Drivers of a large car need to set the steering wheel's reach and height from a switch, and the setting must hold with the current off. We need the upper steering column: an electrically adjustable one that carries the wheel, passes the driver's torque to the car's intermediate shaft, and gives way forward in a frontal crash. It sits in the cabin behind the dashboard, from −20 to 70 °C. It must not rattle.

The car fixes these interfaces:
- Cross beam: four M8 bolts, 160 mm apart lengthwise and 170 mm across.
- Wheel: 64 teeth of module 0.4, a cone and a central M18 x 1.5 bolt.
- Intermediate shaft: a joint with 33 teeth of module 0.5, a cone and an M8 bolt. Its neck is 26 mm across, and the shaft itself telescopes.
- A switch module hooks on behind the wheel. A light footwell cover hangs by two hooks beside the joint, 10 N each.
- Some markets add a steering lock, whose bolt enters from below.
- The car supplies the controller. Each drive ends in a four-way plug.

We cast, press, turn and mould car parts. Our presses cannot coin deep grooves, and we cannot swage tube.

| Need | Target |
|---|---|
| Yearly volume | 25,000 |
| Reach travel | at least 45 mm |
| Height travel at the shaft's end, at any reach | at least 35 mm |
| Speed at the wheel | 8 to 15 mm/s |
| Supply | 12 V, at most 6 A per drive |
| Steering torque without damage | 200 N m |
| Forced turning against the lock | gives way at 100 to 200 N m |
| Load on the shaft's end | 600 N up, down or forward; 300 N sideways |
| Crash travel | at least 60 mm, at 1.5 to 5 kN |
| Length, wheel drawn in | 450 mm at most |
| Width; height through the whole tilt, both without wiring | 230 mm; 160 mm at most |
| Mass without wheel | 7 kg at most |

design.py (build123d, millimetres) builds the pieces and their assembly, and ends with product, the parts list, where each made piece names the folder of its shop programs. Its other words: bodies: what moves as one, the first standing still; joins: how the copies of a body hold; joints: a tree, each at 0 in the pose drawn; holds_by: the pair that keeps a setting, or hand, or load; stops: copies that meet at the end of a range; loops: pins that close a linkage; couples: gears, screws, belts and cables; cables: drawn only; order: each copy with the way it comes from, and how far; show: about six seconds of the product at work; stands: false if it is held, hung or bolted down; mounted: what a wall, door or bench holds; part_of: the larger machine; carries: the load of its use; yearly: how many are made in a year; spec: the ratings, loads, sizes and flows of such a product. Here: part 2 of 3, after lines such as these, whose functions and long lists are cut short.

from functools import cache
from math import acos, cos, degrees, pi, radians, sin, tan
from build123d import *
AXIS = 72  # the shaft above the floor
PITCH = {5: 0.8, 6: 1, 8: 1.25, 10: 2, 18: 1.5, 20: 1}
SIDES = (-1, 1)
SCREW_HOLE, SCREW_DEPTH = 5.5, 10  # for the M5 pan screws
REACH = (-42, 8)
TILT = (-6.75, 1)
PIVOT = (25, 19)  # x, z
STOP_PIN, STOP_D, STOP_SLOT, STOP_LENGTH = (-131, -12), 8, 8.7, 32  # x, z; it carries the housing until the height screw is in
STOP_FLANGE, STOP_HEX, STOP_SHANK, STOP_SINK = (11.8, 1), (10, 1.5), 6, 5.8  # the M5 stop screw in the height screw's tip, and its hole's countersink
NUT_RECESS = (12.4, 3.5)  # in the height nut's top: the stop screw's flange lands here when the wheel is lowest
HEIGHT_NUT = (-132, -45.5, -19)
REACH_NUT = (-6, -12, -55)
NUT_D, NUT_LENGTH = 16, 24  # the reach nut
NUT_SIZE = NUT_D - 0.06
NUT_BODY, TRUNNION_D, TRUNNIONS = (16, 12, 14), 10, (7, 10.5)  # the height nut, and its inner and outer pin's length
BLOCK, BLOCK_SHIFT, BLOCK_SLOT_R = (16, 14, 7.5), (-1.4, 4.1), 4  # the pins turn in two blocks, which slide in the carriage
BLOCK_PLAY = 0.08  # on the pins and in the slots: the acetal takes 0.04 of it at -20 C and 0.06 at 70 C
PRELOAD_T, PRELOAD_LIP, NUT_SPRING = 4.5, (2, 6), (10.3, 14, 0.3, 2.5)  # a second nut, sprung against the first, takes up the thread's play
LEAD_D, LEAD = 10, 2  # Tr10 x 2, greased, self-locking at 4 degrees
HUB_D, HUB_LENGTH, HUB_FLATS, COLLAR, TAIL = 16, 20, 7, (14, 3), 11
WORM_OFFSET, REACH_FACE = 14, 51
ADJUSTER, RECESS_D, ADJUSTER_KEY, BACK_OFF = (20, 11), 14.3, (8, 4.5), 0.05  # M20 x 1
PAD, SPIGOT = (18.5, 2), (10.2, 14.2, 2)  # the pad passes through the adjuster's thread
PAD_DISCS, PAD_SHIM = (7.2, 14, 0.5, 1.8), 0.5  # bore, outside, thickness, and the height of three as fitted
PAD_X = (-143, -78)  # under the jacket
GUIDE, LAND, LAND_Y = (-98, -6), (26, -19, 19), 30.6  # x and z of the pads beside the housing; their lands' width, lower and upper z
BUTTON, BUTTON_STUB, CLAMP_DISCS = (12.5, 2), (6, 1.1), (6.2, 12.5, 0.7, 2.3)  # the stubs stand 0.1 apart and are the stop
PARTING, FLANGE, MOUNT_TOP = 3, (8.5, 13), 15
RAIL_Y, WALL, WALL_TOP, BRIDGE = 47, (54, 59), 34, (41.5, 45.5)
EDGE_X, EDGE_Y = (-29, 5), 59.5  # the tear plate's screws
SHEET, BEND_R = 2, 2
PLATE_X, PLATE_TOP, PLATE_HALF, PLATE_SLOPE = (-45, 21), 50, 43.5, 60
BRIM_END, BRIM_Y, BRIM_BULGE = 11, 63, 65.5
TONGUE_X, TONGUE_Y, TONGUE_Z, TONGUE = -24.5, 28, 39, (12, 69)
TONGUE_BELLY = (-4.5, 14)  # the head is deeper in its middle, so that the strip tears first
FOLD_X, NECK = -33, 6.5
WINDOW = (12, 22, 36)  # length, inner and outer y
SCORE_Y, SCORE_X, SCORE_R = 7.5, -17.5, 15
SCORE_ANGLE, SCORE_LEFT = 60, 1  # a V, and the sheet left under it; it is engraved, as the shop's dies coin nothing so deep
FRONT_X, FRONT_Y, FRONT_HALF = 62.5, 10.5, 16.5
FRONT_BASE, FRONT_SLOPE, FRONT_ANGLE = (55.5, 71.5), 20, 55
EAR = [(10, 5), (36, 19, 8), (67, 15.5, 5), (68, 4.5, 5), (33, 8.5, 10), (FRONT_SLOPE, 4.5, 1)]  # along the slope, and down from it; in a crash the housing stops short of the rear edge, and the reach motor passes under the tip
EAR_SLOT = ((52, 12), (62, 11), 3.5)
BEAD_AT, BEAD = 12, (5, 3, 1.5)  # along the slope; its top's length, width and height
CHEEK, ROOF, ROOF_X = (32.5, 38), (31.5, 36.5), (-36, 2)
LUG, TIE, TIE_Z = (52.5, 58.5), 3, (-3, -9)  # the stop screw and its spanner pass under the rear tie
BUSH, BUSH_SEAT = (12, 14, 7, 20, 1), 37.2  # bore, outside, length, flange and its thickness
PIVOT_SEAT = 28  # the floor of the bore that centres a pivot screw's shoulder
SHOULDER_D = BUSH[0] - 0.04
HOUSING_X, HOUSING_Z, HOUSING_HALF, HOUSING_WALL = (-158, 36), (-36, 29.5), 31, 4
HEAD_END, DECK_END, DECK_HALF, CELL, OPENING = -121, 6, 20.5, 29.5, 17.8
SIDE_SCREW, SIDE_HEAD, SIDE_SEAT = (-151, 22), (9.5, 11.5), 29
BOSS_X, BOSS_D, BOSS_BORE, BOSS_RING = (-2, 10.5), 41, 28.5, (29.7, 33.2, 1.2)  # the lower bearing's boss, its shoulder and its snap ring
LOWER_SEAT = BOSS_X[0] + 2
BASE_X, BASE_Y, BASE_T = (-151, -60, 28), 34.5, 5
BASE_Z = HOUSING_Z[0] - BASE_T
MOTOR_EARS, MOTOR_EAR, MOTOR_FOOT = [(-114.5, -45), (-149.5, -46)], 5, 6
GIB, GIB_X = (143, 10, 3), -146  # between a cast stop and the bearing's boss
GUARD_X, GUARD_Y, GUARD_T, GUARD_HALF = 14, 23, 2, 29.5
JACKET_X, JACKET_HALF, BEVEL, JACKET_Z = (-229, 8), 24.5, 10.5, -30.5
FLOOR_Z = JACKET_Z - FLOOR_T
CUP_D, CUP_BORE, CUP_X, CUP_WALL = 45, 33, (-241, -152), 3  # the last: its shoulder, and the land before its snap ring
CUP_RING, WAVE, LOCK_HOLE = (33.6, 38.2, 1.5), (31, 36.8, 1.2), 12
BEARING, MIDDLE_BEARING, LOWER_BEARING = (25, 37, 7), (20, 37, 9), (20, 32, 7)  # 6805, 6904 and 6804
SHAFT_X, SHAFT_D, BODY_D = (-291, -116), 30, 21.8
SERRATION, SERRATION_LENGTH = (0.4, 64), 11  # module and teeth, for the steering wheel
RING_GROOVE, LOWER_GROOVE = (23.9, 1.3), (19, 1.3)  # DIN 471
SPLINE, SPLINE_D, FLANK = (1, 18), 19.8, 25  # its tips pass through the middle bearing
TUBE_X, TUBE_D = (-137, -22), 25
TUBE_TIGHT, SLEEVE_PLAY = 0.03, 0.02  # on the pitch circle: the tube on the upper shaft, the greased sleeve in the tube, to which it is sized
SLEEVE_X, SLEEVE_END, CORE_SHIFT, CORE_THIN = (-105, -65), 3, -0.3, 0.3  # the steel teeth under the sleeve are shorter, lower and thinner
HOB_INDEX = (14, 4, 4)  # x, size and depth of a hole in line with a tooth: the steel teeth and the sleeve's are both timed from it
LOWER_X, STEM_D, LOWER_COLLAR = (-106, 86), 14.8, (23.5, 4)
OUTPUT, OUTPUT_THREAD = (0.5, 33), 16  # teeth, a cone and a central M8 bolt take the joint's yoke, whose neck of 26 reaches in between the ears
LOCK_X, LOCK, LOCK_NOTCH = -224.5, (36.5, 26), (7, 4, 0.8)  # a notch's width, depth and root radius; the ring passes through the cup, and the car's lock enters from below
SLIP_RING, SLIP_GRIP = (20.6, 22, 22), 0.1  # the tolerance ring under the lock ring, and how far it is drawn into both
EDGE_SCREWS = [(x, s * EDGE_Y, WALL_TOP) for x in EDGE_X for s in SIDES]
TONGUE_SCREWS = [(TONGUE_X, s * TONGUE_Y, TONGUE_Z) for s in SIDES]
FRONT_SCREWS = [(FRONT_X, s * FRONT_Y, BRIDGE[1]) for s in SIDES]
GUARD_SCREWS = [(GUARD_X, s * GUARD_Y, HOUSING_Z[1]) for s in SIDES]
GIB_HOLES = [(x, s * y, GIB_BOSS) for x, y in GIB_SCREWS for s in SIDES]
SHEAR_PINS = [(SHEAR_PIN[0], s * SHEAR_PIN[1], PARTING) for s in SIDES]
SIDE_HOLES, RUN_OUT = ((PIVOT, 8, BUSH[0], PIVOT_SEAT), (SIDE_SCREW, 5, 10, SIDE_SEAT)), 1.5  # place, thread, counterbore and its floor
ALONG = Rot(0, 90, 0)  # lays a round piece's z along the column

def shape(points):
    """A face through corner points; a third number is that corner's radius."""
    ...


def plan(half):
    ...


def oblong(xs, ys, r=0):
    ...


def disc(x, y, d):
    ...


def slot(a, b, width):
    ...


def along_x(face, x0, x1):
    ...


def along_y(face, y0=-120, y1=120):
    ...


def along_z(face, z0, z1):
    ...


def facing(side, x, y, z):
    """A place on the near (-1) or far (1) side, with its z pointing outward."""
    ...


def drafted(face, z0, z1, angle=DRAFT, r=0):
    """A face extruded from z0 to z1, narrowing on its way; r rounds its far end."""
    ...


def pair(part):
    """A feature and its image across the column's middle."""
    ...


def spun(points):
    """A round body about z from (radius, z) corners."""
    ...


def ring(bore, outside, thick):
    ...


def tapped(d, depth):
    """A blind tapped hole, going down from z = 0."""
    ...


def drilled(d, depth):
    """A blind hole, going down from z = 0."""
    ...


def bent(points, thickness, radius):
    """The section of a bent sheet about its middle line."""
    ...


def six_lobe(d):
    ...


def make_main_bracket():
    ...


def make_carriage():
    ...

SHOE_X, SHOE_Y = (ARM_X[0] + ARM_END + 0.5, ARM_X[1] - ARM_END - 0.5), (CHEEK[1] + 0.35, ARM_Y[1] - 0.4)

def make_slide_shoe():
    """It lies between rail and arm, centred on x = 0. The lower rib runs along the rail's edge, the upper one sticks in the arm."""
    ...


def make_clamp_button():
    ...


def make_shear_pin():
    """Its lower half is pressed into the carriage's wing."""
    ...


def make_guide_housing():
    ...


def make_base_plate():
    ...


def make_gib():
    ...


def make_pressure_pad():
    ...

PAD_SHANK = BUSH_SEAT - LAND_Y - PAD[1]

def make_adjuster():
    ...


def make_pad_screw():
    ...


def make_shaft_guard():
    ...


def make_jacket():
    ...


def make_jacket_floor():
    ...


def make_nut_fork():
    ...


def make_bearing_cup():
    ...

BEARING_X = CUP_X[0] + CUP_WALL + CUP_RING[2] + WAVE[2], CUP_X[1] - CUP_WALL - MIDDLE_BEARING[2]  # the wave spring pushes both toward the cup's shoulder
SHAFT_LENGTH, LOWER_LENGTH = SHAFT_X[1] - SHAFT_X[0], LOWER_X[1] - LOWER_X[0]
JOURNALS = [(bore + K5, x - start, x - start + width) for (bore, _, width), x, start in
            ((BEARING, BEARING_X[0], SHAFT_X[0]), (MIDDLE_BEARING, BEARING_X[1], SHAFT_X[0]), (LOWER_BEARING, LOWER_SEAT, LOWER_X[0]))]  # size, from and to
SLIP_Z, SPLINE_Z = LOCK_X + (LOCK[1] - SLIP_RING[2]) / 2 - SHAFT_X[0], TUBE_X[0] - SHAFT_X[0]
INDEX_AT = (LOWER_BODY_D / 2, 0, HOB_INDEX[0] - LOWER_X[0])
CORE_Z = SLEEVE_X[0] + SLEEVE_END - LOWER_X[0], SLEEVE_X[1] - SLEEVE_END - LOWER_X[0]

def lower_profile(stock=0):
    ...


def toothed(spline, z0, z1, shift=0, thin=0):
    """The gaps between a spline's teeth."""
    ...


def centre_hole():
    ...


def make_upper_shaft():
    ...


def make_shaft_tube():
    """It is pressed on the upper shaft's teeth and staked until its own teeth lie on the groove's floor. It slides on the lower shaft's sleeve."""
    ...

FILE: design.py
@cache
def make_lower_shaft():
    with BuildPart() as p:
        add(spun([(0, 0), *lower_profile(), (0, LOWER_LENGTH)]))
        add([toothed(SPLINE, *CORE_Z, CORE_SHIFT, CORE_THIN), toothed(OUTPUT, LOWER_LENGTH - SERRATION_LENGTH - 3, LOWER_LENGTH)], mode=Mode.SUBTRACT)
        add(Pos(0, 0, JOURNALS[2][2]) * ring(LOWER_GROOVE[0], SHAFT_D, LOWER_GROOVE[1]), mode=Mode.SUBTRACT)
        add([Pos(0, 0, LOWER_LENGTH) * tapped(8, OUTPUT_THREAD), Rot(180, 0, 0) * centre_hole()], mode=Mode.SUBTRACT)
        add(Pos(INDEX_AT) * ALONG * drilled(*HOB_INDEX[1:]), mode=Mode.SUBTRACT)
    return p.part

def sleeve_blank():
    """The outside of the sleeve as it is moulded, in the lower shaft's coordinates."""
    (z0, z1), r = [x - LOWER_X[0] for x in SLEEVE_X], SPLINE_D / 2
    return spun([(STEM_D / 2 - 1, z0 - 0.2), (r - 1.6, z0), (r, z0 + 1.6), (r, z1 - 1.6), (r - 1.6, z1), (STEM_D / 2 - 1, z1 + 0.2)])


def make_glide_sleeve():
    with BuildPart() as p:
        add(sleeve_blank())
        add(toothed(SPLINE, 0, LOWER_LENGTH, thin=TUBE_TIGHT + SLEEVE_PLAY), mode=Mode.SUBTRACT)
        add(make_lower_shaft(), mode=Mode.SUBTRACT)
    return p.part


def lock_outline():
    with BuildSketch() as s:
        Circle(LOCK[0] / 2)
        with PolarLocations(LOCK[0] / 2, 6):
            RectangleRounded(2 * LOCK_NOTCH[1], LOCK_NOTCH[0], LOCK_NOTCH[2], mode=Mode.SUBTRACT)
    return s.sketch


def make_lock_ring():
    with BuildPart() as p:
        add(along_z(lock_outline(), 0, LOCK[1]))
        Hole(SLIP_RING[1] / 2)
    return p.part


# Lead screws, their nuts and the special screws
def make_barrel_nut():
    with BuildPart() as p:
        Cylinder(NUT_SIZE / 2, NUT_LENGTH)
        chamfer(p.edges().filter_by(GeomType.CIRCLE), 0.5)
        add(along_y(disc(0, 0, LEAD_D)), mode=Mode.SUBTRACT)
    return p.part


def nut_outline():
    return oblong(*[(-size / 2, size / 2) for size in NUT_BODY[:2]], 1)


def make_height_nut():
    """Its pins lie along z, the longer one upward."""
    top, half = NUT_BODY[1] / 2, NUT_BODY[2] / 2
    with BuildPart() as p:
        add([along_z(nut_outline(), -half, half), along_z(disc(0, 0, TRUNNION_D - BLOCK_PLAY), -half - TRUNNIONS[0], half + TRUNNIONS[1])])
        add([along_y(disc(0, 0, LEAD_D)), along_y(disc(0, 0, NUT_RECESS[0]), top - NUT_RECESS[1], top)], mode=Mode.SUBTRACT)
    return p.part


def make_nut_block():
    with BuildPart() as p:
        with BuildSketch():
            RectangleRounded(BLOCK[1] - BLOCK_PLAY, BLOCK[0], BLOCK_SLOT_R - 0.5)
            Circle(TRUNNION_D / 2, mode=Mode.SUBTRACT)
        extrude(amount=BLOCK[2])
    return p.part


def preload_blank():
    """Two lips reach up beside the height nut and keep it from turning."""
    inner, (lip, high), half = NUT_BODY[0] / 2 + 0.1, PRELOAD_LIP, NUT_BODY[2] / 2
    with BuildPart() as p:
        add(drafted(oblong((-inner - lip, inner + lip), (-half, half), 0.5), 0, -PRELOAD_T))
        add([drafted(oblong(sorted((s * inner, s * (inner + lip))), (-half, half), 0.5), 0, high, 1) for s in SIDES])
    return p.part


def make_preload_nut():
    with BuildPart() as p:
        add(preload_blank())
        Hole(LEAD_D / 2)
    return p.part


def lead_screw(length):
    """The collar's face lies on z = 0 and the lead thread points up."""
    thread = [(r, COLLAR[1] - z) for r, z in rolled(LEAD_D, length - COLLAR[1])[::-1]]
    tail = [(r, z + 2 - HUB_LENGTH) for r, z in rolled(6, TAIL + 2)]
    with BuildPart() as p:
        add(spun([*thread, (COLLAR[0] / 2, COLLAR[1], 0.5), (COLLAR[0] / 2, 0, 0.5), (tail[0][0], 0), *tail[1:]]))
        with BuildSketch():
            RegularPolygon(HUB_FLATS / 2, 6, major_radius=False)
        extrude(amount=2 - HUB_LENGTH)
    return p.part


def climb(angle):
    """How far the height nut moves up its screw when the wheel is raised by an angle."""
    arm, drop, a = PIVOT[0] - HEIGHT_NUT[0], HEIGHT_NUT[2] - PIVOT[1], radians(angle)
    return (drop - arm * sin(a)) / cos(a) - drop


HEIGHT_LENGTH, REACH_LENGTH = round(HEIGHT_NUT[2] + NUT_BODY[1] / 2 - NUT_RECESS[1] + climb(TILT[0]) - BASE_Z, 2), 110
STOP_THREAD = STOP_SHANK + 1.5


def make_height_screw():
    with BuildPart() as p:
        add(lead_screw(HEIGHT_LENGTH))
        with Locations((0, 0, HEIGHT_LENGTH)):
            add([tapped(5, STOP_THREAD), spun([(0, 0), (STOP_SINK / 2, 0), (0, -STOP_SINK / 2)])], mode=Mode.SUBTRACT)
    return p.part


def make_reach_screw():
    return lead_screw(REACH_LENGTH)


def socket_screw(outline, socket, depth):
    top = outline[0][1]
    with BuildPart() as p:
        add(spun(outline))
        add(along_z(six_lobe(socket), top - depth, top), mode=Mode.SUBTRACT)
    return p.part


def shank(d, length):
    end = 0.6 * PITCH[d]
    return [(d / 2, 0), (d / 2, end - length), (d / 2 - end, -length), (0, -length)]


def rolled(d, length):
    """A shank with a rolled thread, from under a head at z = 0 to its tip."""
    neck = (d - 0.65 * PITCH[d]) / 2
    return [(neck, 0), (neck, -PITCH[d]), (d / 2, -PITCH[d]), *shank(d, length)[1:]]


PIVOT_SHOULDER, PIVOT_HEAD, PIVOT_SHANK, SIDE_SHANK = BUSH_SEAT + BUSH[4] + 0.02 - PIVOT_SEAT, (18, 4.5), 10.5, 9
PIVOT_SOCKET, SIDE_SOCKET = (6.7, 3.5), (5.6, 3.5)  # T40 and T30
SIDE_OUTLINE = [(0, SIDE_HEAD[1]), (SIDE_HEAD[0] / 2, SIDE_HEAD[1], 0.6), (SIDE_HEAD[0] / 2, 0)]


def pivot_outline(stock=0):
    top, head, shoulder = PIVOT_SHOULDER + PIVOT_HEAD[1], PIVOT_HEAD[0] / 2, SHOULDER_D / 2 + stock
    return [(0, top), (head, top, 1), (head, PIVOT_SHOULDER), (shoulder, PIVOT_SHOULDER), (shoulder, 0)]


def make_pivot_screw():
    return socket_screw(pivot_outline() + rolled(8, PIVOT_SHANK), *PIVOT_SOCKET)


def make_side_screw():
    return socket_screw(SIDE_OUTLINE + rolled(5, SIDE_SHANK), *SIDE_SOCKET)


def make_stop_screw():
    (d, thick), (flats, high) = STOP_FLANGE, STOP_HEX
    with BuildPart() as p:
        add(spun([(0, thick), (d / 2, thick), (d / 2, 0), *rolled(5, STOP_SHANK)]))
        with BuildSketch(Plane.XY.offset(thick)):
            RegularPolygon(flats / 2, 6, major_radius=False)
        extrude(amount=high)
    return p.part


# Tear plate and front bracket
def plate_middle():
    """The far half of the hat section's middle line."""
    top, brim = PLATE_TOP - SHEET / 2, WALL_TOP + SHEET / 2
    return [(PLATE_HALF, top), (PLATE_HALF + (top - brim) / tan(radians(PLATE_SLOPE)), brim), (BRIM_BULGE, brim)]


def plate_rear():
    return [(FOLD_X, NECK), (FOLD_X, NECK + 2.2), (-38, 10, 1), (PLATE_X[0], 31, 10)]

def brim_edge():
    return [(PLATE_X[0], EDGE_Y - 1, 2), (EDGE_X[0] - 7, EDGE_Y - 1, 2), (EDGE_X[0] - 5, BRIM_BULGE, 4), (EDGE_X[0] + 4, BRIM_BULGE, 4), (EDGE_X[0] + 7, BRIM_Y, 3),
            (EDGE_X[1] - 7, BRIM_Y, 3), (EDGE_X[1] - 4, BRIM_BULGE, 4), (BRIM_END, BRIM_BULGE, 5)]


def window_outline():
    length, inner, outer = WINDOW
    return [(TONGUE_X - length / 2, outer, 1), (TONGUE_X - length / 2, inner, 5.9), (TONGUE_X + length / 2, inner, 5.9), (TONGUE_X + length / 2, outer, 1)]


def tongue_head():
    return [(TONGUE_X - TONGUE[0] / 2, NECK, 1), (TONGUE_X - TONGUE[0] / 2, TONGUE[1] / 2, 4), (TONGUE_X + TONGUE[0] / 2, TONGUE[1] / 2, 4), (*TONGUE_BELLY, 4)]


BRIM_RELIEF = 5  # how far the wall's free end stays from the brim's corner, up the slope


def score():
    """The far one: straight from the strip's root, then curving outward."""
    root, half = PLATE_TOP - SHEET + SCORE_LEFT, SHEET * tan(radians(SCORE_ANGLE / 2))
    with BuildPart() as p:
        with BuildLine(Plane.XY.offset(root)):
            Line((FOLD_X, SCORE_Y), (SCORE_X, SCORE_Y))
            JernArc((SCORE_X, SCORE_Y), (1, 0), SCORE_R, 90)
        with BuildSketch(Plane.YZ.offset(FOLD_X)):
            Polygon((SCORE_Y, root), (SCORE_Y + half, root + SHEET), (SCORE_Y - half, root + SHEET), align=None)
        sweep()
        with Locations((SCORE_X + SCORE_R, SCORE_Y + SCORE_R, root)):
            Cone(0, half, SHEET, arc_size=180, align=None)
    return p.part


def make_tear_plate():
    middle = plate_middle()
    over, under, back = PLATE_TOP - SHEET / 2, TONGUE_Z + SHEET / 2, FOLD_X - BEND_R - SHEET / 2
    wall = Plane((0, *middle[1]), x_dir=(1, 0, 0), z_dir=(0, sin(radians(PLATE_SLOPE)), cos(radians(PLATE_SLOPE))))
    with BuildPart() as p:
        add(along_x(bent([(-y, z) for y, z in middle[::-1]] + middle, SHEET, BEND_R + 1), *PLATE_X))
        add(along_z(plan([*plate_rear(), *brim_edge(), (BRIM_END, WALL[0] - 1), (PLATE_X[1], WALL[0] - 1)]), 0, 60), mode=Mode.INTERSECT)
        add(pair(wall * along_z(oblong((BRIM_END, 30), (-BRIM_RELIEF, 20), 1), -3, 8)), mode=Mode.SUBTRACT)
        add(along_y(bent([(TONGUE_X, over), (back, over), (back, under), (TONGUE_X, under)], SHEET, BEND_R), -NECK, NECK))
        add(along_z(plan([(FOLD_X, NECK), *tongue_head()]), TONGUE_Z, TONGUE_Z + SHEET))
        add(pair(along_z(shape(window_outline()), PLATE_TOP - 3, PLATE_TOP)), mode=Mode.SUBTRACT)
        with Locations(*EDGE_SCREWS, *TONGUE_SCREWS):
            Hole(SCREW_HOLE / 2, 3)
        add(pair(score()), mode=Mode.SUBTRACT)
    return p.part


def make_front_bracket():
    mid, half = BRIDGE[1] + SHEET / 2, FRONT_HALF - SHEET / 2
    slope = Location((FRONT_BASE[1], 0, mid), (0, FRONT_ANGLE, 0))  # its x runs down the slope
    end, web = (slope * Pos(FRONT_SLOPE, 0, 0)).position, FRONT_HALF - SHEET - BEND_R
    ear = [(EAR[0][0], 5), *[(x, -y, *r) for x, y, *r in EAR], (FRONT_SLOPE, 5)]
    with BuildPart() as p:
        add(along_y(bent([(FRONT_BASE[0], mid), (FRONT_BASE[1], mid), (end.X, end.Z)], SHEET, BEND_R), -web, web))
        add(along_z(oblong((FRONT_BASE[0], FRONT_BASE[1] - 2), (-FRONT_HALF, FRONT_HALF), 4), BRIDGE[1], BRIDGE[1] + SHEET))
        channel = along_x(bent([(-half, -45), (-half, 0), (half, 0), (half, -45)], SHEET, BEND_R), 0, 80) & along_y(shape(ear))
        add(slope * (channel - along_y(slot(*[(x, -y) for x, y in EAR_SLOT[:2]], EAR_SLOT[2]))))
        length, width, high = BEAD
        bead = drafted(oblong((BEAD_AT - length / 2 - high, BEAD_AT + length / 2 + high), (-width / 2 - high, width / 2 + high), 1 + high), 0, high, 45)
        add(slope * Pos(0, 0, SHEET / 2) * bead)  # it stops short of the bend
        add(slope * Pos(0, 0, -SHEET / 2) * bead, mode=Mode.SUBTRACT)
        with Locations(*FRONT_SCREWS):
            Hole(SCREW_HOLE / 2, 3)
    return p.part


# Bought parts
def make_pan_screw():
    return socket_screw([(0, 3.7), (2.8, 3.7), (4.75, 2.6, 2), (4.75, 0), *shank(5, 10)], 4.5, 2)


def cap_screw(d, length):
    with BuildPart() as p:
        add(spun([(0, 6), (4.5, 6), (5, 5.4), (5, 0), *shank(d, length)]))
        with BuildSketch(Plane.XY.offset(6)):
            RegularPolygon(2.5, 6, major_radius=False)
        extrude(amount=-3.3, mode=Mode.SUBTRACT)
    return p.part


def make_pivot_bush():
    """Its flange stands on z = 0."""
    bore, outside, length, flange, thick = BUSH
    return ring(bore, flange, thick) + Pos(0, 0, thick - length) * ring(bore, outside + 0.05, length)


def make_gib_screw():
    with BuildPart() as p:
        add(spun([(0, 0), *shank(8, 10)]))
        with BuildSketch():
            RegularPolygon(2, 6, major_radius=False)
        extrude(amount=-3.9, mode=Mode.SUBTRACT)
    return p.part


def disc_springs(bore, outside, thick, height):
    """Three in series, as they sit."""
    a, b, each = bore / 2, outside / 2, height / 3
    return spun([(a, 0), (b, each - thick), (b, each + thick), (a + 0.2, 2 * each), (b, height - thick), (b, height), (a, 2 * each + thick), (a, 2 * each - thick), (b - 0.2, each), (a, thick)])


def make_cable_clip():
    """Its screw's hole is on the z axis, and its tab hangs under z = 0."""
    with BuildPart() as p:
        add([along_y(disc(*CLIP, 18), -6, 6), along_y(oblong((CLIP[0], 6), (-1, 0)), -6, 6)])
        add(along_y(disc(*CLIP, 16)), mode=Mode.SUBTRACT)
        Hole(3.3)
    return p.part


def make_lock_nut():
    with BuildPart() as p:
        with BuildSketch():
            RegularPolygon(5, 6, major_radius=False)
        extrude(amount=5.2)
        add(spun([(0, 0), (4.7, 0), (4.7, 5.2), (4, 7), (0, 7)]))
        Hole(3)
    return p.part


def open_ring(bore, outside, thick):
    with BuildPart() as p:
        add(ring(bore, outside, thick))
        Box(outside, 3, 3 * thick, align=(Align.MIN, Align.CENTER, Align.CENTER), mode=Mode.SUBTRACT)
    return p.part


def bearing(bore, outside, width):
    """Its inner and its outer ring."""
    return ring(bore, bore + 3.8, width), ring(bore + 4.3, outside, width)


def make_motor_hub():
    with BuildPart() as p:
        with BuildSketch():
            Circle(HUB_D / 2)
            RegularPolygon(HUB_FLATS / 2 + 0.05, 6, major_radius=False, mode=Mode.SUBTRACT)
        extrude(amount=-HUB_LENGTH)
    return p.part


WORM_Y, WORM_Z, CAN_X = HEIGHT_NUT[1] - WORM_OFFSET, BASE_Z - HUB_LENGTH / 2, (-71, 15)


def make_height_gearbox():
    x, y = HEIGHT_NUT[:2]
    low = BASE_Z - HUB_LENGTH
    with BuildPart() as p:
        add(along_z(disc(x, y, 30), low, BASE_Z))
        add(along_z(shape([(-149, WORM_Y + 7), (-149, WORM_Y - 7), (-134, -77, 2), (-86, -77), (-86, -48), (x, -48)]), low, BASE_Z))
        with Locations(Pos(0, WORM_Y, WORM_Z) * ALONG):
            add(spun([(0, -159), (2.5, -155), (7.5, -155, 1), (7.5, -152, 1), (6, -152), (6, -145), (0, -145)]))  # the worm's thrust cap
            add(spun([(0, -94), (9, -94), (18.5, -84), (18.5, CAN_X[0]), (0, CAN_X[0])]))
        add(along_x(slot((WORM_Y, WORM_Z), (WORM_Y - 21, WORM_Z), 9), -87, CAN_X[0]))  # a boss for the can's screw
        for ear in MOTOR_EARS:
            add(along_z(slot((x, y), ear, 11), BASE_Z - MOTOR_EAR, BASE_Z))
            add(along_z(disc(*ear, 5.5), low, BASE_Z), mode=Mode.SUBTRACT)
            add(along_z(disc(*ear, 10.5), low, BASE_Z - MOTOR_EAR), mode=Mode.SUBTRACT)
        add(along_z(disc(x, y, HUB_D + 0.1), low, BASE_Z), mode=Mode.SUBTRACT)
    return p.part


def motor_can(d, length):
    return spun([(0, 0), (d / 2, 0), (d / 2, length, 4), (6, length), (6, length + 3, 1), (0, length + 3)])


def make_sensor_clip():
    return along_z(shape([(-121, -77), (-92, -77), (-92, -83), (-99, -83), (-99, -80.5), (-111, -80.5), (-111, -83), (-118, -83)]), BASE_Z - 5, BASE_Z - 1)


def make_terminal_block():
    with BuildPart() as p:
        add(along_z(oblong((1, 19), (-81.5, -66), 1), WORM_Z - 14, WORM_Z - 5))
        add(Pos(CAN_X[0], WORM_Y, WORM_Z) * ALONG * motor_can(40, CAN_X[1] - CAN_X[0]), mode=Mode.SUBTRACT)
    return p.part


REACH_WORM, REACH_CAN = (REACH_FACE + HUB_LENGTH / 2, REACH_NUT[2] + WORM_OFFSET), (10, 55)
REACH_NOSE = Pos(103, 27, -38) * ALONG  # where its sensor's cap sits
CLIP = (-15.5, -9)  # the middle of the cable clip's loop


def make_reach_gearbox():
    y, z = REACH_NUT[1:]
    x0, x1 = REACH_FACE, REACH_FACE + HUB_LENGTH
    with BuildPart() as p:
        add(along_x(disc(y, z, 30), x0, x1))
        add(along_x(oblong((-36, REACH_CAN[0] - 4), (z, z + 27), 2), x0, x1))
        add(along_y(disc(*REACH_WORM, 36), REACH_CAN[0] - 6, REACH_CAN[0]))
        add(along_z(shape([(x0, -26, 2), (x0, -57, 2), (86, -57, 3), (86, -26, 3)]), -66, -24))  # sensor and terminal housing
        add(along_z(shape([(20, -41, 5), (x0 + 1, -41), (x0 + 1, REACH_CAN[0] - 1), (40, REACH_CAN[0] - 1), (40, 41, 5), (20, 41, 5)]), BASE_Z - MOTOR_FOOT, BASE_Z))  # foot
        add([along_z(disc(BASE_X[2], s * BASE_Y, 6.6), -60, 0) for s in SIDES], mode=Mode.SUBTRACT)
        add(along_x(disc(y, z, HUB_D + 0.1), x0, x1), mode=Mode.SUBTRACT)
    return p.part


def make_reach_motor():
    can = facing(1, REACH_WORM[0], REACH_CAN[0], REACH_WORM[1]) * motor_can(38, REACH_CAN[1] - REACH_CAN[0])
    return can + REACH_NOSE * along_z(disc(0, 0, 13), -30, 0)


def plug(length, width, height):
    with BuildPart() as p:
        add(along_z(oblong((0, length), (-width / 2, width / 2), 1), 0, height))
        add(along_z(oblong((0, 4), (-width / 2, width / 2), 1), height, height + 1.5))  # the wire end's collar
        add(along_z(oblong((7, length - 8), (-3, 3), 1), height, height + 1.5))  # latch
        add(along_x(oblong((2 - width / 2, width / 2 - 2), (2, height - 2), 1), length - 10, length), mode=Mode.SUBTRACT)
    return p.part


PLUG_AT = (24, 200, -AXIS)
COLUMN = Pos(0, 0, AXIS)
if __name__ == "__main__":
    pan, gib, pad, bush, hub, lock_nut, adjuster = make_pan_screw(), make_gib(), make_pressure_pad(), make_pivot_bush(), make_motor_hub(), make_lock_nut(), make_adjuster()
    pivot_screw, side_screw, gib_screw, base_screw, foot_screw = make_pivot_screw(), make_side_screw(), make_gib_screw(), cap_screw(6, 16), cap_screw(6, 20)
    shoe, button, shear_pin, block = make_slide_shoe(), make_clamp_button(), make_shear_pin(), make_nut_block()
    washer, pad_spring, shim, clamp_spring = ring(6.4, 12, 1.6), disc_springs(*PAD_DISCS), ring(8, PAD_DISCS[1], PAD_SHIM), disc_springs(*CLAMP_DISCS)
    upper, middle, lower = [bearing(*sizes) for sizes in (BEARING, MIDDLE_BEARING, LOWER_BEARING)]
    on_axis = lambda x: COLUMN * Pos(x, 0, 0) * ALONG
    below = lambda x, y, z: COLUMN * Location((x, y, z), (180, 0, 0))
    pads = [COLUMN * Pos(x, 0, FLOOR_Z) for x in PAD_X] + [COLUMN * facing(-s, GUIDE[0], -LAND_Y, GUIDE[1]) for s in SIDES]  # the last has no springs, and lies on the pad screw
    shims = [place * Pos(0, 0, -PAD[1] - SPIGOT[2] - PAD_SHIM) for place in pads[:3]]
    clamps = [COLUMN * Pos(x, y, FLANGE[0] - BUTTON[1] - CLAMP_DISCS[3]) for x, y, _ in GIB_HOLES]
    height_nut, shoulder = COLUMN * Location(HEIGHT_NUT, (90, 0, 0)), NUT_BODY[2] / 2
    under_nut = COLUMN * Pos(HEIGHT_NUT) * Pos(0, 0, -NUT_BODY[1] / 2 - NUT_SPRING[3])
    drives = [COLUMN * Pos(*HEIGHT_NUT[:2], BASE_Z), COLUMN * Location((REACH_FACE, *REACH_NUT[1:]), (0, -90, 0))]
    bevel = JACKET_HALF - BEVEL / 2
    gibs = [COLUMN * Location((GIB_X + GIB[0] / 2, s * bevel, bevel), (-45 * s, 0, 0)) for s in SIDES]
    assembly = Compound(children=[
        COLUMN * make_main_bracket(),  # Main bracket-1
        COLUMN * make_carriage(),  # Carriage-1
        COLUMN * make_tear_plate(),  # Tear plate-1
        COLUMN * make_front_bracket(),  # Front bracket-1
        *[COLUMN * Pos(x, y, z + SHEET) * pan for x, y, z in EDGE_SCREWS + TONGUE_SCREWS + FRONT_SCREWS],  # Pan screw
        *[COLUMN * Pos(x, y, z + GUARD_T) * pan for x, y, z in GUARD_SCREWS],  # Pan screw
        *[below(x, y, BASE_Z - MOTOR_EAR) * pan for x, y in MOTOR_EARS],  # Pan screw
        *[COLUMN * Location((sum(SHOE_X) / 2, 0, FLANGE[1]), (0, 0, turn)) * shoe for turn in (180, 0)],  # Slide shoe
        *[place * Location((0, 0, -BUTTON[1] - 10), (180, 0, 0)) * gib_screw for place in clamps],  # Gib screw
        *[place * Pos(0, 0, -BUTTON[1]) * button for place in clamps],  # Clamp button
        *[place * clamp_spring for place in clamps],  # Clamp spring
        *[below(x, y, FLANGE[0]) * button for x, y, _ in GIB_HOLES],  # Clamp button
        *[COLUMN * Pos(at) * shear_pin for at in SHEAR_PINS],  # Shear pin
        *[COLUMN * facing(s, PIVOT[0], BUSH_SEAT, PIVOT[1]) * bush for s in SIDES],  # Pivot bush
        *[COLUMN * facing(s, PIVOT[0], PIVOT_SEAT, PIVOT[1]) * pivot_screw for s in SIDES],  # Pivot screw
        COLUMN * make_guide_housing(),  # Guide housing-1
        COLUMN * facing(1, STOP_PIN[0], LUG[1], STOP_PIN[1]) * spun([(0, 0), *shank(STOP_D, STOP_LENGTH)]),  # Stop pin-1
        *[place * gib for place in gibs],  # Gib
        *[COLUMN * facing(s, SIDE_SCREW[0], SIDE_SEAT, SIDE_SCREW[1]) * side_screw for s in SIDES],  # Side screw
        COLUMN * make_shaft_guard(),  # Shaft guard-1
        COLUMN * make_base_plate(),  # Base plate-1
        *[place * pad for place in pads],  # Pressure pad
        *[place * shim for place in shims],  # Pad shim
        *[place * Pos(0, 0, -PAD_DISCS[3]) * pad_spring for place in shims],  # Pad spring
        *[place * Pos(0, 0, -PAD[1] - BACK_OFF) * adjuster for place in pads[:3]],  # Adjuster
        pads[3] * Pos(0, 0, -PAD[1]) * make_pad_screw(),  # Pad screw-1
        *[below(x, s * BASE_Y, BASE_Z) * base_screw for x in BASE_X[:2] for s in SIDES],  # Base screw
        *[below(BASE_X[2], s * BASE_Y, BASE_Z - MOTOR_FOOT - tab) * foot_screw for s, tab in zip(SIDES, (0, 1))],  # Foot screw
        COLUMN * Pos(BASE_X[2], BASE_Y, BASE_Z - MOTOR_FOOT) * make_cable_clip(),  # Cable clip-1
        COLUMN * make_jacket(),  # Jacket-1
        COLUMN * make_jacket_floor(),  # Jacket floor-1
        COLUMN * make_nut_fork(),  # Nut fork-1
        on_axis(CUP_X[0]) * make_bearing_cup(),  # Bearing cup-1
        on_axis(CUP_X[0] + CUP_WALL) * open_ring(*CUP_RING),  # Cup ring-1
        on_axis(BEARING_X[0] - WAVE[2]) * ring(*WAVE),  # Wave spring-1
        on_axis(BEARING_X[0]) * upper[0],  # Bearing inner ring-1
        on_axis(BEARING_X[0]) * upper[1],  # Bearing outer ring-1
        on_axis(BEARING_X[0] + BEARING[2]) * open_ring(RING_GROOVE[0], 29.5, 1.2),  # Retaining ring-1
        on_axis(BEARING_X[1]) * middle[0],  # Middle inner ring-1
        on_axis(BEARING_X[1]) * middle[1],  # Middle outer ring-1
        on_axis(SHAFT_X[0]) * make_upper_shaft(),  # Upper shaft-1
        on_axis(SHAFT_X[0] + SLIP_Z) * open_ring(SLIP_RING[0] - SLIP_GRIP, SLIP_RING[1] + SLIP_GRIP, SLIP_RING[2]),  # Tolerance ring-1
        on_axis(LOCK_X) * make_lock_ring(),  # Lock ring-1
        on_axis(TUBE_X[0]) * make_shaft_tube(),  # Shaft tube-1
        on_axis(LOWER_X[0]) * make_lower_shaft(),  # Lower shaft-1
        on_axis(LOWER_X[0]) * make_glide_sleeve(),  # Glide sleeve-1
        on_axis(LOWER_SEAT) * lower[0],  # Lower inner ring-1
        on_axis(LOWER_SEAT) * lower[1],  # Lower outer ring-1
        on_axis(LOWER_SEAT + LOWER_BEARING[2]) * open_ring(LOWER_GROOVE[0], 23.4, 1.2),  # Lower circlip-1
        on_axis(LOWER_SEAT + LOWER_BEARING[2]) * open_ring(*BOSS_RING),  # Boss ring-1
        height_nut * make_height_nut(),  # Height nut-1
        *[height_nut * Location((0, 0, z), (0, 0, 90)) * block for z in (-shoulder - BLOCK[2], shoulder)],  # Nut block
        height_nut * Pos(0, 0, shoulder + BLOCK[2] + 0.1) * ring(TRUNNION_D - BLOCK_PLAY - 0.08, 18.4, 0.3),  # Push-on washer-1
        under_nut * disc_springs(*NUT_SPRING),  # Nut spring-1
        under_nut * make_preload_nut(),  # Preload nut-1
        COLUMN * Location(REACH_NUT, (90, 0, 90)) * make_barrel_nut(),  # Barrel nut-1

        drives[0] * make_height_screw(),  # Height screw-1

        drives[0] * Pos(0, 0, HEIGHT_LENGTH) * make_stop_screw(),  # Stop screw-1
        drives[1] * make_reach_screw(),  # Reach screw-1
        *[place * Pos(0, 0, -HUB_LENGTH - 1.6) * washer for place in drives],  # Washer
        *[place * Pos(0, 0, -HUB_LENGTH - 1.6) * Rot(180, 0, 0) * lock_nut for place in drives],  # Lock nut
        COLUMN * make_height_gearbox(),  # Height gearbox-1
        COLUMN * Pos(CAN_X[0], WORM_Y, WORM_Z) * ALONG * motor_can(40, CAN_X[1] - CAN_X[0]),  # Height motor-1
        drives[0] * hub,  # Height hub-1
        COLUMN * make_sensor_clip(),  # Sensor clip-1
        COLUMN * make_terminal_block(),  # Terminal block-1
        COLUMN * make_reach_gearbox(),  # Reach gearbox-1
        COLUMN * make_reach_motor(),  # Reach motor-1
        COLUMN * REACH_NOSE * spun([(0, 0), (7, 0), (7, 4, 1), (1.5, 4), (1.5, 9), (0, 9)]),  # Sensor cap-1
        drives[1] * hub,  # Reach hub-1
        COLUMN * Pos(PLUG_AT) * plug(34, 11, 25),  # Black plug-1
        COLUMN * Pos(PLUG_AT) * Pos(2, 12.5, 0) * plug(30, 14, 28),  # Orange plug-1
    ])


def made(name, material, finish, *threads, **more):
    return name, {"folder": name.lower().replace(" ", "_"), "material": material, "finish": finish, **more} | ({"threads": threads} if threads else {})


def springy(name):
    return {"bought": name, "material": "spring steel", "finish": "blackened steel", "flexible": True}


def sealed(number, sizes):
    return {"bought": f"ball bearing {number} 2RS, {' x '.join(map(str, sizes))}", "material": "steel", "finish": "steel"}


def thread(male, d, a, b):
    return {"male": male, "d": d, "pitch": PITCH[d], "from": a, "to": b}


def lead_threads(length):
    return thread(True, LEAD_D, [0, 0, length], [0, 0, COLLAR[1] + 3]), thread(True, 6, [0, 0, -HUB_LENGTH - TAIL], [0, 0, -HUB_LENGTH])


def copies(name, *numbers):
    return [f"{name}-{n}" for n in numbers or [1]]


def both(*names):
    return [copy for name in names for copy in copies(name, 1, 2)]


def placed(x, y, z):
    return [x, y, z + AXIS]


def put(what, way=None, travel=0):
    return {"put": what} | ({"from": list(way), "travel": travel} if travel else {})


def run(on_housing, on_floor):
    return [[body, placed(*at), way] for body, points in (("housing", on_housing), ("frame", on_floor)) for at, way in points]


def leads(sleeve, terminals, way, sockets, colours):
    """A motor's two power wires and its Hall sensor's two, from their terminals through a sleeve to the plug."""
    return [{"d": d, "finish": f"{colour} plastic", "through": [["housing", placed(*a), way], *sleeve, ["frame", placed(*b), [1, 0, 0]]]}
            for a, b, colour, d in zip(terminals, sockets, colours, (2.2, 2.2, 1.4, 1.4))]


MOTOR_FITTINGS = "5 kN static thrust, brushes suppressed by two chokes and 4.7 nF each to the can, thermal cut-out, Hall sensor, hollow output shaft on two 2RS ball bearings"
HEIGHT_MOTOR = f"worm gearmotor 12 V 4 A, 150 rpm, 1.2 N m, rubber damper of 6 N m/rad in the worm wheel, {MOTOR_FITTINGS}"
REACH_MOTOR = f"worm gearmotor 12 V 3 A, 300 rpm, 0.6 N m, {MOTOR_FITTINGS}"
TELESCOPE = (-REACH[1], -REACH[0])
CLIMB = (climb(TILT[1]), climb(TILT[0]))
SHIFT = [(PIVOT[0] - HEIGHT_NUT[0]) * (1 - cos(radians(a))) + (HEIGHT_NUT[2] - PIVOT[1] + climb(a)) * sin(radians(a)) for a in TILT[::-1]]  # of the nut's blocks
NUTS, BLOCKS = ("height nut", "preload nut"), ("inner block", "outer block")
TURNS = 360 / LEAD
HEIGHT_UNIT, REACH_UNIT = ["Height gearbox-1", "Height motor-1", "Sensor clip-1", "Terminal block-1"], ["Reach gearbox-1", "Reach motor-1", "Sensor cap-1"]
X, Y, Z = Vector(1, 0, 0), Vector(0, 1, 0), Vector(0, 0, 1)
LOOP_X, LOOP_Z = BASE_X[2] + CLIP[0], BASE_Z - MOTOR_FOOT + CLIP[1]
# No bend of a sleeve is tighter than three times its size.
GREEN_RUN = run([((29, -58, -67), [0, 1, 0]), ((29, -14, -66), [-0.2, 1, 0.1]), *[((LOOP_X - 3.5, BASE_Y + y, LOOP_Z), [0, 1, 0]) for y in (-6, 12)]],
                [((-26, 121, -54), [-0.7, 1, 0.1]), ((-83, 162, -43), [-1, 0.6, -0.1]), ((-132, 231, -31), [0.5, 1, -0.1]), ((-98, 245, -36), [1, -0.3, 0.1]), ((-30, 220, -43), [1, -0.3, -0.3]), ((12, 207, -52), [1, -0.3, -0.1])])
BLACK_RUN = run([((38, -30, -67), [0, 1, 0]), ((37, -8, -65), [-0.3, 1, 0.3]), *[((LOOP_X + 4.2, BASE_Y + y, LOOP_Z), [0, 1, 0]) for y in (-6, 12)]],
                [((-26, 108, -68), [-1, 0.1, 0.1]), ((-80, 177, -62), [-0.1, 1, 0.1]), ((-93, 254, -43), [-0.1, 1, 0]), ((-78, 278, -60), [1, 0, -0.7]), ((-18, 223, -58), [1, -0.6, 0]), ((8, 212, -59), [1, -0.2, 0])])

product = {
    "name": "Electrically adjustable steering column",
    "yearly": 25000,
    "part_of": "car",
    "stands": False,
    "mounted": ["Main bracket-1"],
    "pieces": dict([
        made("Main bracket", "aluminium A380", "aluminium"),
        made("Carriage", "aluminium A380", "aluminium", *[thread(False, ADJUSTER[0], [GUIDE[0], s * y, GUIDE[1]], [GUIDE[0], s * CHEEK[0], GUIDE[1]]) for s, y in zip(SIDES, (CHEEK[1], BUSH_SEAT))]),
        made("Guide housing", "aluminium A380", "aluminium", *[thread(False, d, [x, s * (y - RUN_OUT), z], [x, s * OPENING, z]) for (x, z), d, _, y in SIDE_HOLES for s in SIDES]),
        made("Tear plate", "steel DC01", "#c98f5c paint"),
        made("Front bracket", "structural steel S355", "#c98f5c paint"),
        made("Jacket", "steel DC01", "zinc steel"),
        made("Jacket floor", "structural steel S355", "zinc steel"),
        made("Nut fork", "structural steel S355", "zinc steel"),
        made("Base plate", "structural steel S355", "zinc steel", *[thread(False, ADJUSTER[0], [x, 0, BASE_Z], [x, 0, HOUSING_Z[0]]) for x in PAD_X]),
        made("Bearing cup", "structural steel S355", "zinc steel"),
        made("Upper shaft", "alloy steel 42CrMo4", "steel"),
        made("Shaft tube", "structural steel S355", "blackened steel", set=True),
        made("Lower shaft", "alloy steel 42CrMo4", "blackened steel"),
        made("Glide sleeve", "PA6", "#3060a0 plastic"),
        made("Lock ring", "sintered steel", "steel"),
        made("Barrel nut", "brass C360", "brass", thread(False, LEAD_D, [0, -NUT_D / 2, 0], [0, NUT_D / 2, 0])),
        made("Height nut", "sintered steel", "steel", thread(False, LEAD_D, [0, -NUT_BODY[1] / 2, 0], [0, NUT_BODY[1] / 2, 0])),
        made("Preload nut", "acetal (POM)", "white plastic", thread(False, LEAD_D, [0, 0, -PRELOAD_T], [0, 0, 0])),
        made("Nut block", "acetal (POM)", "white plastic"),
        made("Adjuster", "cold-heading steel C10C", "zinc steel", thread(True, ADJUSTER[0], [0, 0, -ADJUSTER[1]], [0, 0, 0])),
        made("Pad screw", "cold-heading steel C10C", "zinc steel", thread(True, ADJUSTER[0], [0, 0, PITCH[20] - PAD_SHANK], [0, 0, 0])),
        made("Slide shoe", "acetal (POM)", "black plastic"),
        made("Clamp button", "sintered bronze", "bronze"),
        made("Shear pin", "acetal (POM)", "white plastic"),
        made("Height screw", "bolt steel 23MnB4", "blackened steel", *lead_threads(HEIGHT_LENGTH), thread(False, 5, [0, 0, HEIGHT_LENGTH], [0, 0, HEIGHT_LENGTH - STOP_THREAD])),
        made("Reach screw", "bolt steel 23MnB4", "blackened steel", *lead_threads(REACH_LENGTH)),
        made("Pivot screw", "bolt steel 23MnB4", "zinc steel", thread(True, 8, [0, 0, -PIVOT_SHANK], [0, 0, -PITCH[8]])),
        made("Side screw", "cold-heading steel C10C", "zinc steel", thread(True, 5, [0, 0, -SIDE_SHANK], [0, 0, -PITCH[5]])),
        made("Stop screw", "bolt steel 23MnB4", "blackened steel", thread(True, 5, [0, 0, -STOP_SHANK], [0, 0, -PITCH[5]])),
        made("Gib", "acetal (POM)", "white plastic"),
        made("Pressure pad", "acetal (POM)", "white plastic"),
        made("Shaft guard", "PP", "black plastic"),
    ]) | {  # every screw without a lock nut has a patch of locking adhesive
        "Pan screw": {"bought": "ISO 14583 six-lobe pan head screw M5 x 10", "material": "steel", "finish": "zinc steel", "threads": [thread(True, 5, [0, 0, 0], [0, 0, -10])]},
        "Base screw": {"bought": "ISO4762 M6x16"},
        "Foot screw": {"bought": "ISO4762 M6x20"},
        "Gib screw": {"bought": "ISO4026 M8x10"},
        "Stop pin": {"bought": "ISO 8740 grooved pin 8 x 32", "material": "steel", "finish": "steel"},
        "Pivot bush": {"bought": "flanged plain bearing 12 x 14 x 7, flange 20 x 1, PTFE on steel", "material": "steel", "finish": "steel"},
        "Cable clip": {"bought": "P-clip 16 x 12, for M6, plastic-coated", "material": "steel", "finish": "black paint"},
        "Washer": {"bought": "ISO7089 M6"},
        "Lock nut": {"bought": "ISO7040 M6"},
        "Pad spring": springy("three DIN 2093 B 14 disc springs in series, free height 2.7, 280 N at 1.8"),
        "Pad shim": {"bought": "DIN 988 shim 8 x 14 x 0.5", "material": "steel", "finish": "steel"},
        "Clamp spring": springy("three DIN 2093 A 12.5 disc springs in series, free height 3, 690 N at 2.3"),
        "Wave spring": springy("nested wave spring 31 x 36.8 x 0.45, two turns, four waves, free height 2.6, 300 N at 1.2"),
        "Nut spring": springy("wave spring 10.3 x 14 x 0.4, four turns, free height 4.3, 80 N at 2.5"),
        "Tolerance ring": springy("tolerance ring 22 x 22, waves 0.85 high when free, slips at 120 to 180 N m"),
        "Retaining ring": springy("DIN 471 retaining ring 25 x 1.2"),
        "Lower circlip": springy("DIN 471 retaining ring 20 x 1.2"),
        "Cup ring": springy("snap ring for bores SB 37, 1.5 thick"),
        "Boss ring": springy("snap ring for bores SB 32, 1.2 thick"),
        "Push-on washer": springy("push-on retaining washer for a 10 mm shaft, 18.4 x 0.3"),
        "Bearing outer ring": sealed(6805, BEARING),
        "Bearing inner ring": sealed(6805, BEARING),
        "Middle outer ring": sealed(6904, MIDDLE_BEARING),
        "Middle inner ring": sealed(6904, MIDDLE_BEARING),
        "Lower outer ring": sealed(6804, LOWER_BEARING),
        "Lower inner ring": sealed(6804, LOWER_BEARING),
        "Height gearbox": {"bought": HEIGHT_MOTOR, "material": "aluminium", "finish": "#5c5e58 paint", "grams": 170},
        "Height motor": {"bought": HEIGHT_MOTOR, "material": "steel", "finish": "#a4ada4 paint", "grams": 380},
        "Height hub": {"bought": HEIGHT_MOTOR, "material": "steel", "finish": "steel"},
        "Sensor clip": {"bought": HEIGHT_MOTOR, "material": "PA6", "finish": "#d6d06a plastic"},
        "Terminal block": {"bought": HEIGHT_MOTOR, "material": "PA6", "finish": "black plastic"},
        "Reach gearbox": {"bought": REACH_MOTOR, "material": "aluminium", "finish": "#5c5e58 paint", "grams": 200},
        "Reach motor": {"bought": REACH_MOTOR, "material": "steel", "finish": "#7c857a paint", "grams": 220},
        "Sensor cap": {"bought": REACH_MOTOR, "material": "PA6", "finish": "black plastic"},
        "Reach hub": {"bought": REACH_MOTOR, "material": "steel", "finish": "steel"},
        "Black plug": {"bought": "automotive plug, four ways, with cable seals, black", "material": "PA6", "finish": "black plastic", "grams": 8},
        "Orange plug": {"bought": "automotive plug, four ways, with cable seals, orange", "material": "PA6", "finish": "#f0a040 plastic", "grams": 8},
    },
    "bodies": {
        "frame": ["Main bracket-1"],
        "housing": ["Guide housing-1", "Cable clip-1", "Shaft guard-1", "Base plate-1", "Lower outer ring-1", "Boss ring-1", *copies("Pan screw", 9, 10, 11, 12), *copies("Base screw", 1, 2, 3, 4),
                    *HEIGHT_UNIT, *REACH_UNIT, *both("Pivot screw", "Gib", "Side screw", "Pressure pad", "Pad shim", "Pad spring", "Adjuster", "Foot screw")],
        "jacket": ["Jacket-1", "Jacket floor-1", "Nut fork-1", "Barrel nut-1", "Bearing cup-1", "Cup ring-1", "Wave spring-1", "Bearing outer ring-1", "Middle outer ring-1"],
        "shaft": ["Upper shaft-1", "Shaft tube-1", "Lock ring-1", "Tolerance ring-1", "Retaining ring-1", "Bearing inner ring-1", "Middle inner ring-1"],
        "lower shaft": ["Lower shaft-1", "Glide sleeve-1", "Lower inner ring-1", "Lower circlip-1"],
        "height screw": ["Height screw-1", "Stop screw-1", "Height hub-1", "Washer-1", "Lock nut-1"],
        "height nut": ["Height nut-1", "Nut spring-1", "Push-on washer-1"],
        "preload nut": ["Preload nut-1"],
        "inner block": ["Nut block-1"],
        "outer block": ["Nut block-2"],
        "reach screw": ["Reach screw-1", "Reach hub-1", "Washer-2", "Lock nut-2"],
    },
    "joins": [
        *[[piece, "Jacket-1", "weld"] for piece in ("Jacket floor-1", "Bearing cup-1")],  # MAG stitches; the cup is bored after welding, from the wheel's end
        ["Nut fork-1", "Jacket floor-1", "weld"],
        *[[piece, "Upper shaft-1", "press"] for piece in ("Bearing inner ring-1", "Middle inner ring-1", "Shaft tube-1")],
        ["Shaft tube-1", "Upper shaft-1", "stake"],
        ["Lock ring-1", "Tolerance ring-1", "press"],
        ["Glide sleeve-1", "Lower shaft-1", "overmould"],
        ["Lower inner ring-1", "Lower shaft-1", "press"],
        ["Lower outer ring-1", "Guide housing-1", "press"],
        *[[clip, seat, "snap"] for clip, seat in (("Retaining ring-1", "Upper shaft-1"), ("Tolerance ring-1", "Upper shaft-1"), ("Lower circlip-1", "Lower shaft-1"),
                                                  ("Cup ring-1", "Bearing cup-1"), ("Boss ring-1", "Guide housing-1"))],
        ["Push-on washer-1", "Height nut-1", "press"],
        *[[pin, "Carriage-1", "press"] for pin in both("Shear pin")],
        *[[bush, "Carriage-1", "press"] for bush in both("Pivot bush")],
        ["Stop pin-1", "Carriage-1", "press"],
    ],
    "joints": [
        {"name": "height", "type": "hinge", "on": "frame", "moves": "housing", "at": placed(PIVOT[0], 0, PIVOT[1]), "axis": [0, 1, 0], "range": TILT, "holds_by": ["Height screw-1", "Height nut-1"]},
        {"name": "height drive", "type": "hinge", "on": "housing", "moves": "height screw", "at": placed(*HEIGHT_NUT), "axis": [0, 0, -1], "range": [c * TURNS for c in CLIMB]},
        *[{"name": nut, "type": "slide", "on": "housing", "moves": nut, "at": placed(*HEIGHT_NUT), "axis": [0, 0, 1], "range": CLIMB} for nut in NUTS],
        *[{"name": block, "type": "slide", "on": "frame", "moves": block, "at": placed(*HEIGHT_NUT), "axis": [1, 0, 0], "range": SHIFT} for block in BLOCKS],
        {"name": "reach", "type": "slide", "on": "housing", "moves": "jacket", "at": placed(HOUSING_X[0], 0, 0), "axis": [1, 0, 0], "range": REACH, "holds_by": ["Reach screw-1", "Barrel nut-1"]},
        {"name": "reach drive", "type": "hinge", "on": "housing", "moves": "reach screw", "at": placed(*REACH_NUT), "axis": [-1, 0, 0], "range": [r * TURNS for r in REACH]},
        {"name": "steer", "type": "hinge", "on": "jacket", "moves": "shaft", "at": placed(CUP_X[0], 0, 0), "axis": [1, 0, 0]},
        {"name": "telescope", "type": "slide", "on": "shaft", "moves": "lower shaft", "at": placed(LOWER_X[0], 0, 0), "axis": [1, 0, 0], "range": TELESCOPE},
    ],
    "couples": [
        *[{"follows": nut, "drive": "height drive", "ratio": 1 / TURNS, "between": [f"{nut.capitalize()}-1", "Height screw-1"]} for nut in NUTS],
        {"follows": "reach", "drive": "reach drive", "ratio": 1 / TURNS, "between": ["Barrel nut-1", "Reach screw-1"]},
    ],
    "loops": [
        *[{"between": [block, "height nut"], "at": placed(*HEIGHT_NUT), "axis": [0, 1, 0]} for block in BLOCKS],
        {"between": ["housing", "lower shaft"], "at": placed(LOWER_SEAT + LOWER_BEARING[2] / 2, 0, 0), "axis": [1, 0, 0]},  # in a crash the lower shaft goes with the housing, and the car's intermediate shaft slides together
    ],
    "stops": [  # the height drive stalls on the first two, which lie in its screw's line
        {"joint": "height nut", "at": CLIMB[1], "between": ["Stop screw-1", "Height nut-1"]},
        {"joint": "height", "at": TILT[1], "between": ["Base plate-1", "Carriage-1"]},
        *[{"joint": "height", "at": end, "between": ["Stop pin-1", "Guide housing-1"]} for end in TILT],
        *[{"joint": "reach", "at": end, "between": ["Nut fork-1", "Base plate-1"]} for end in REACH],
    ],
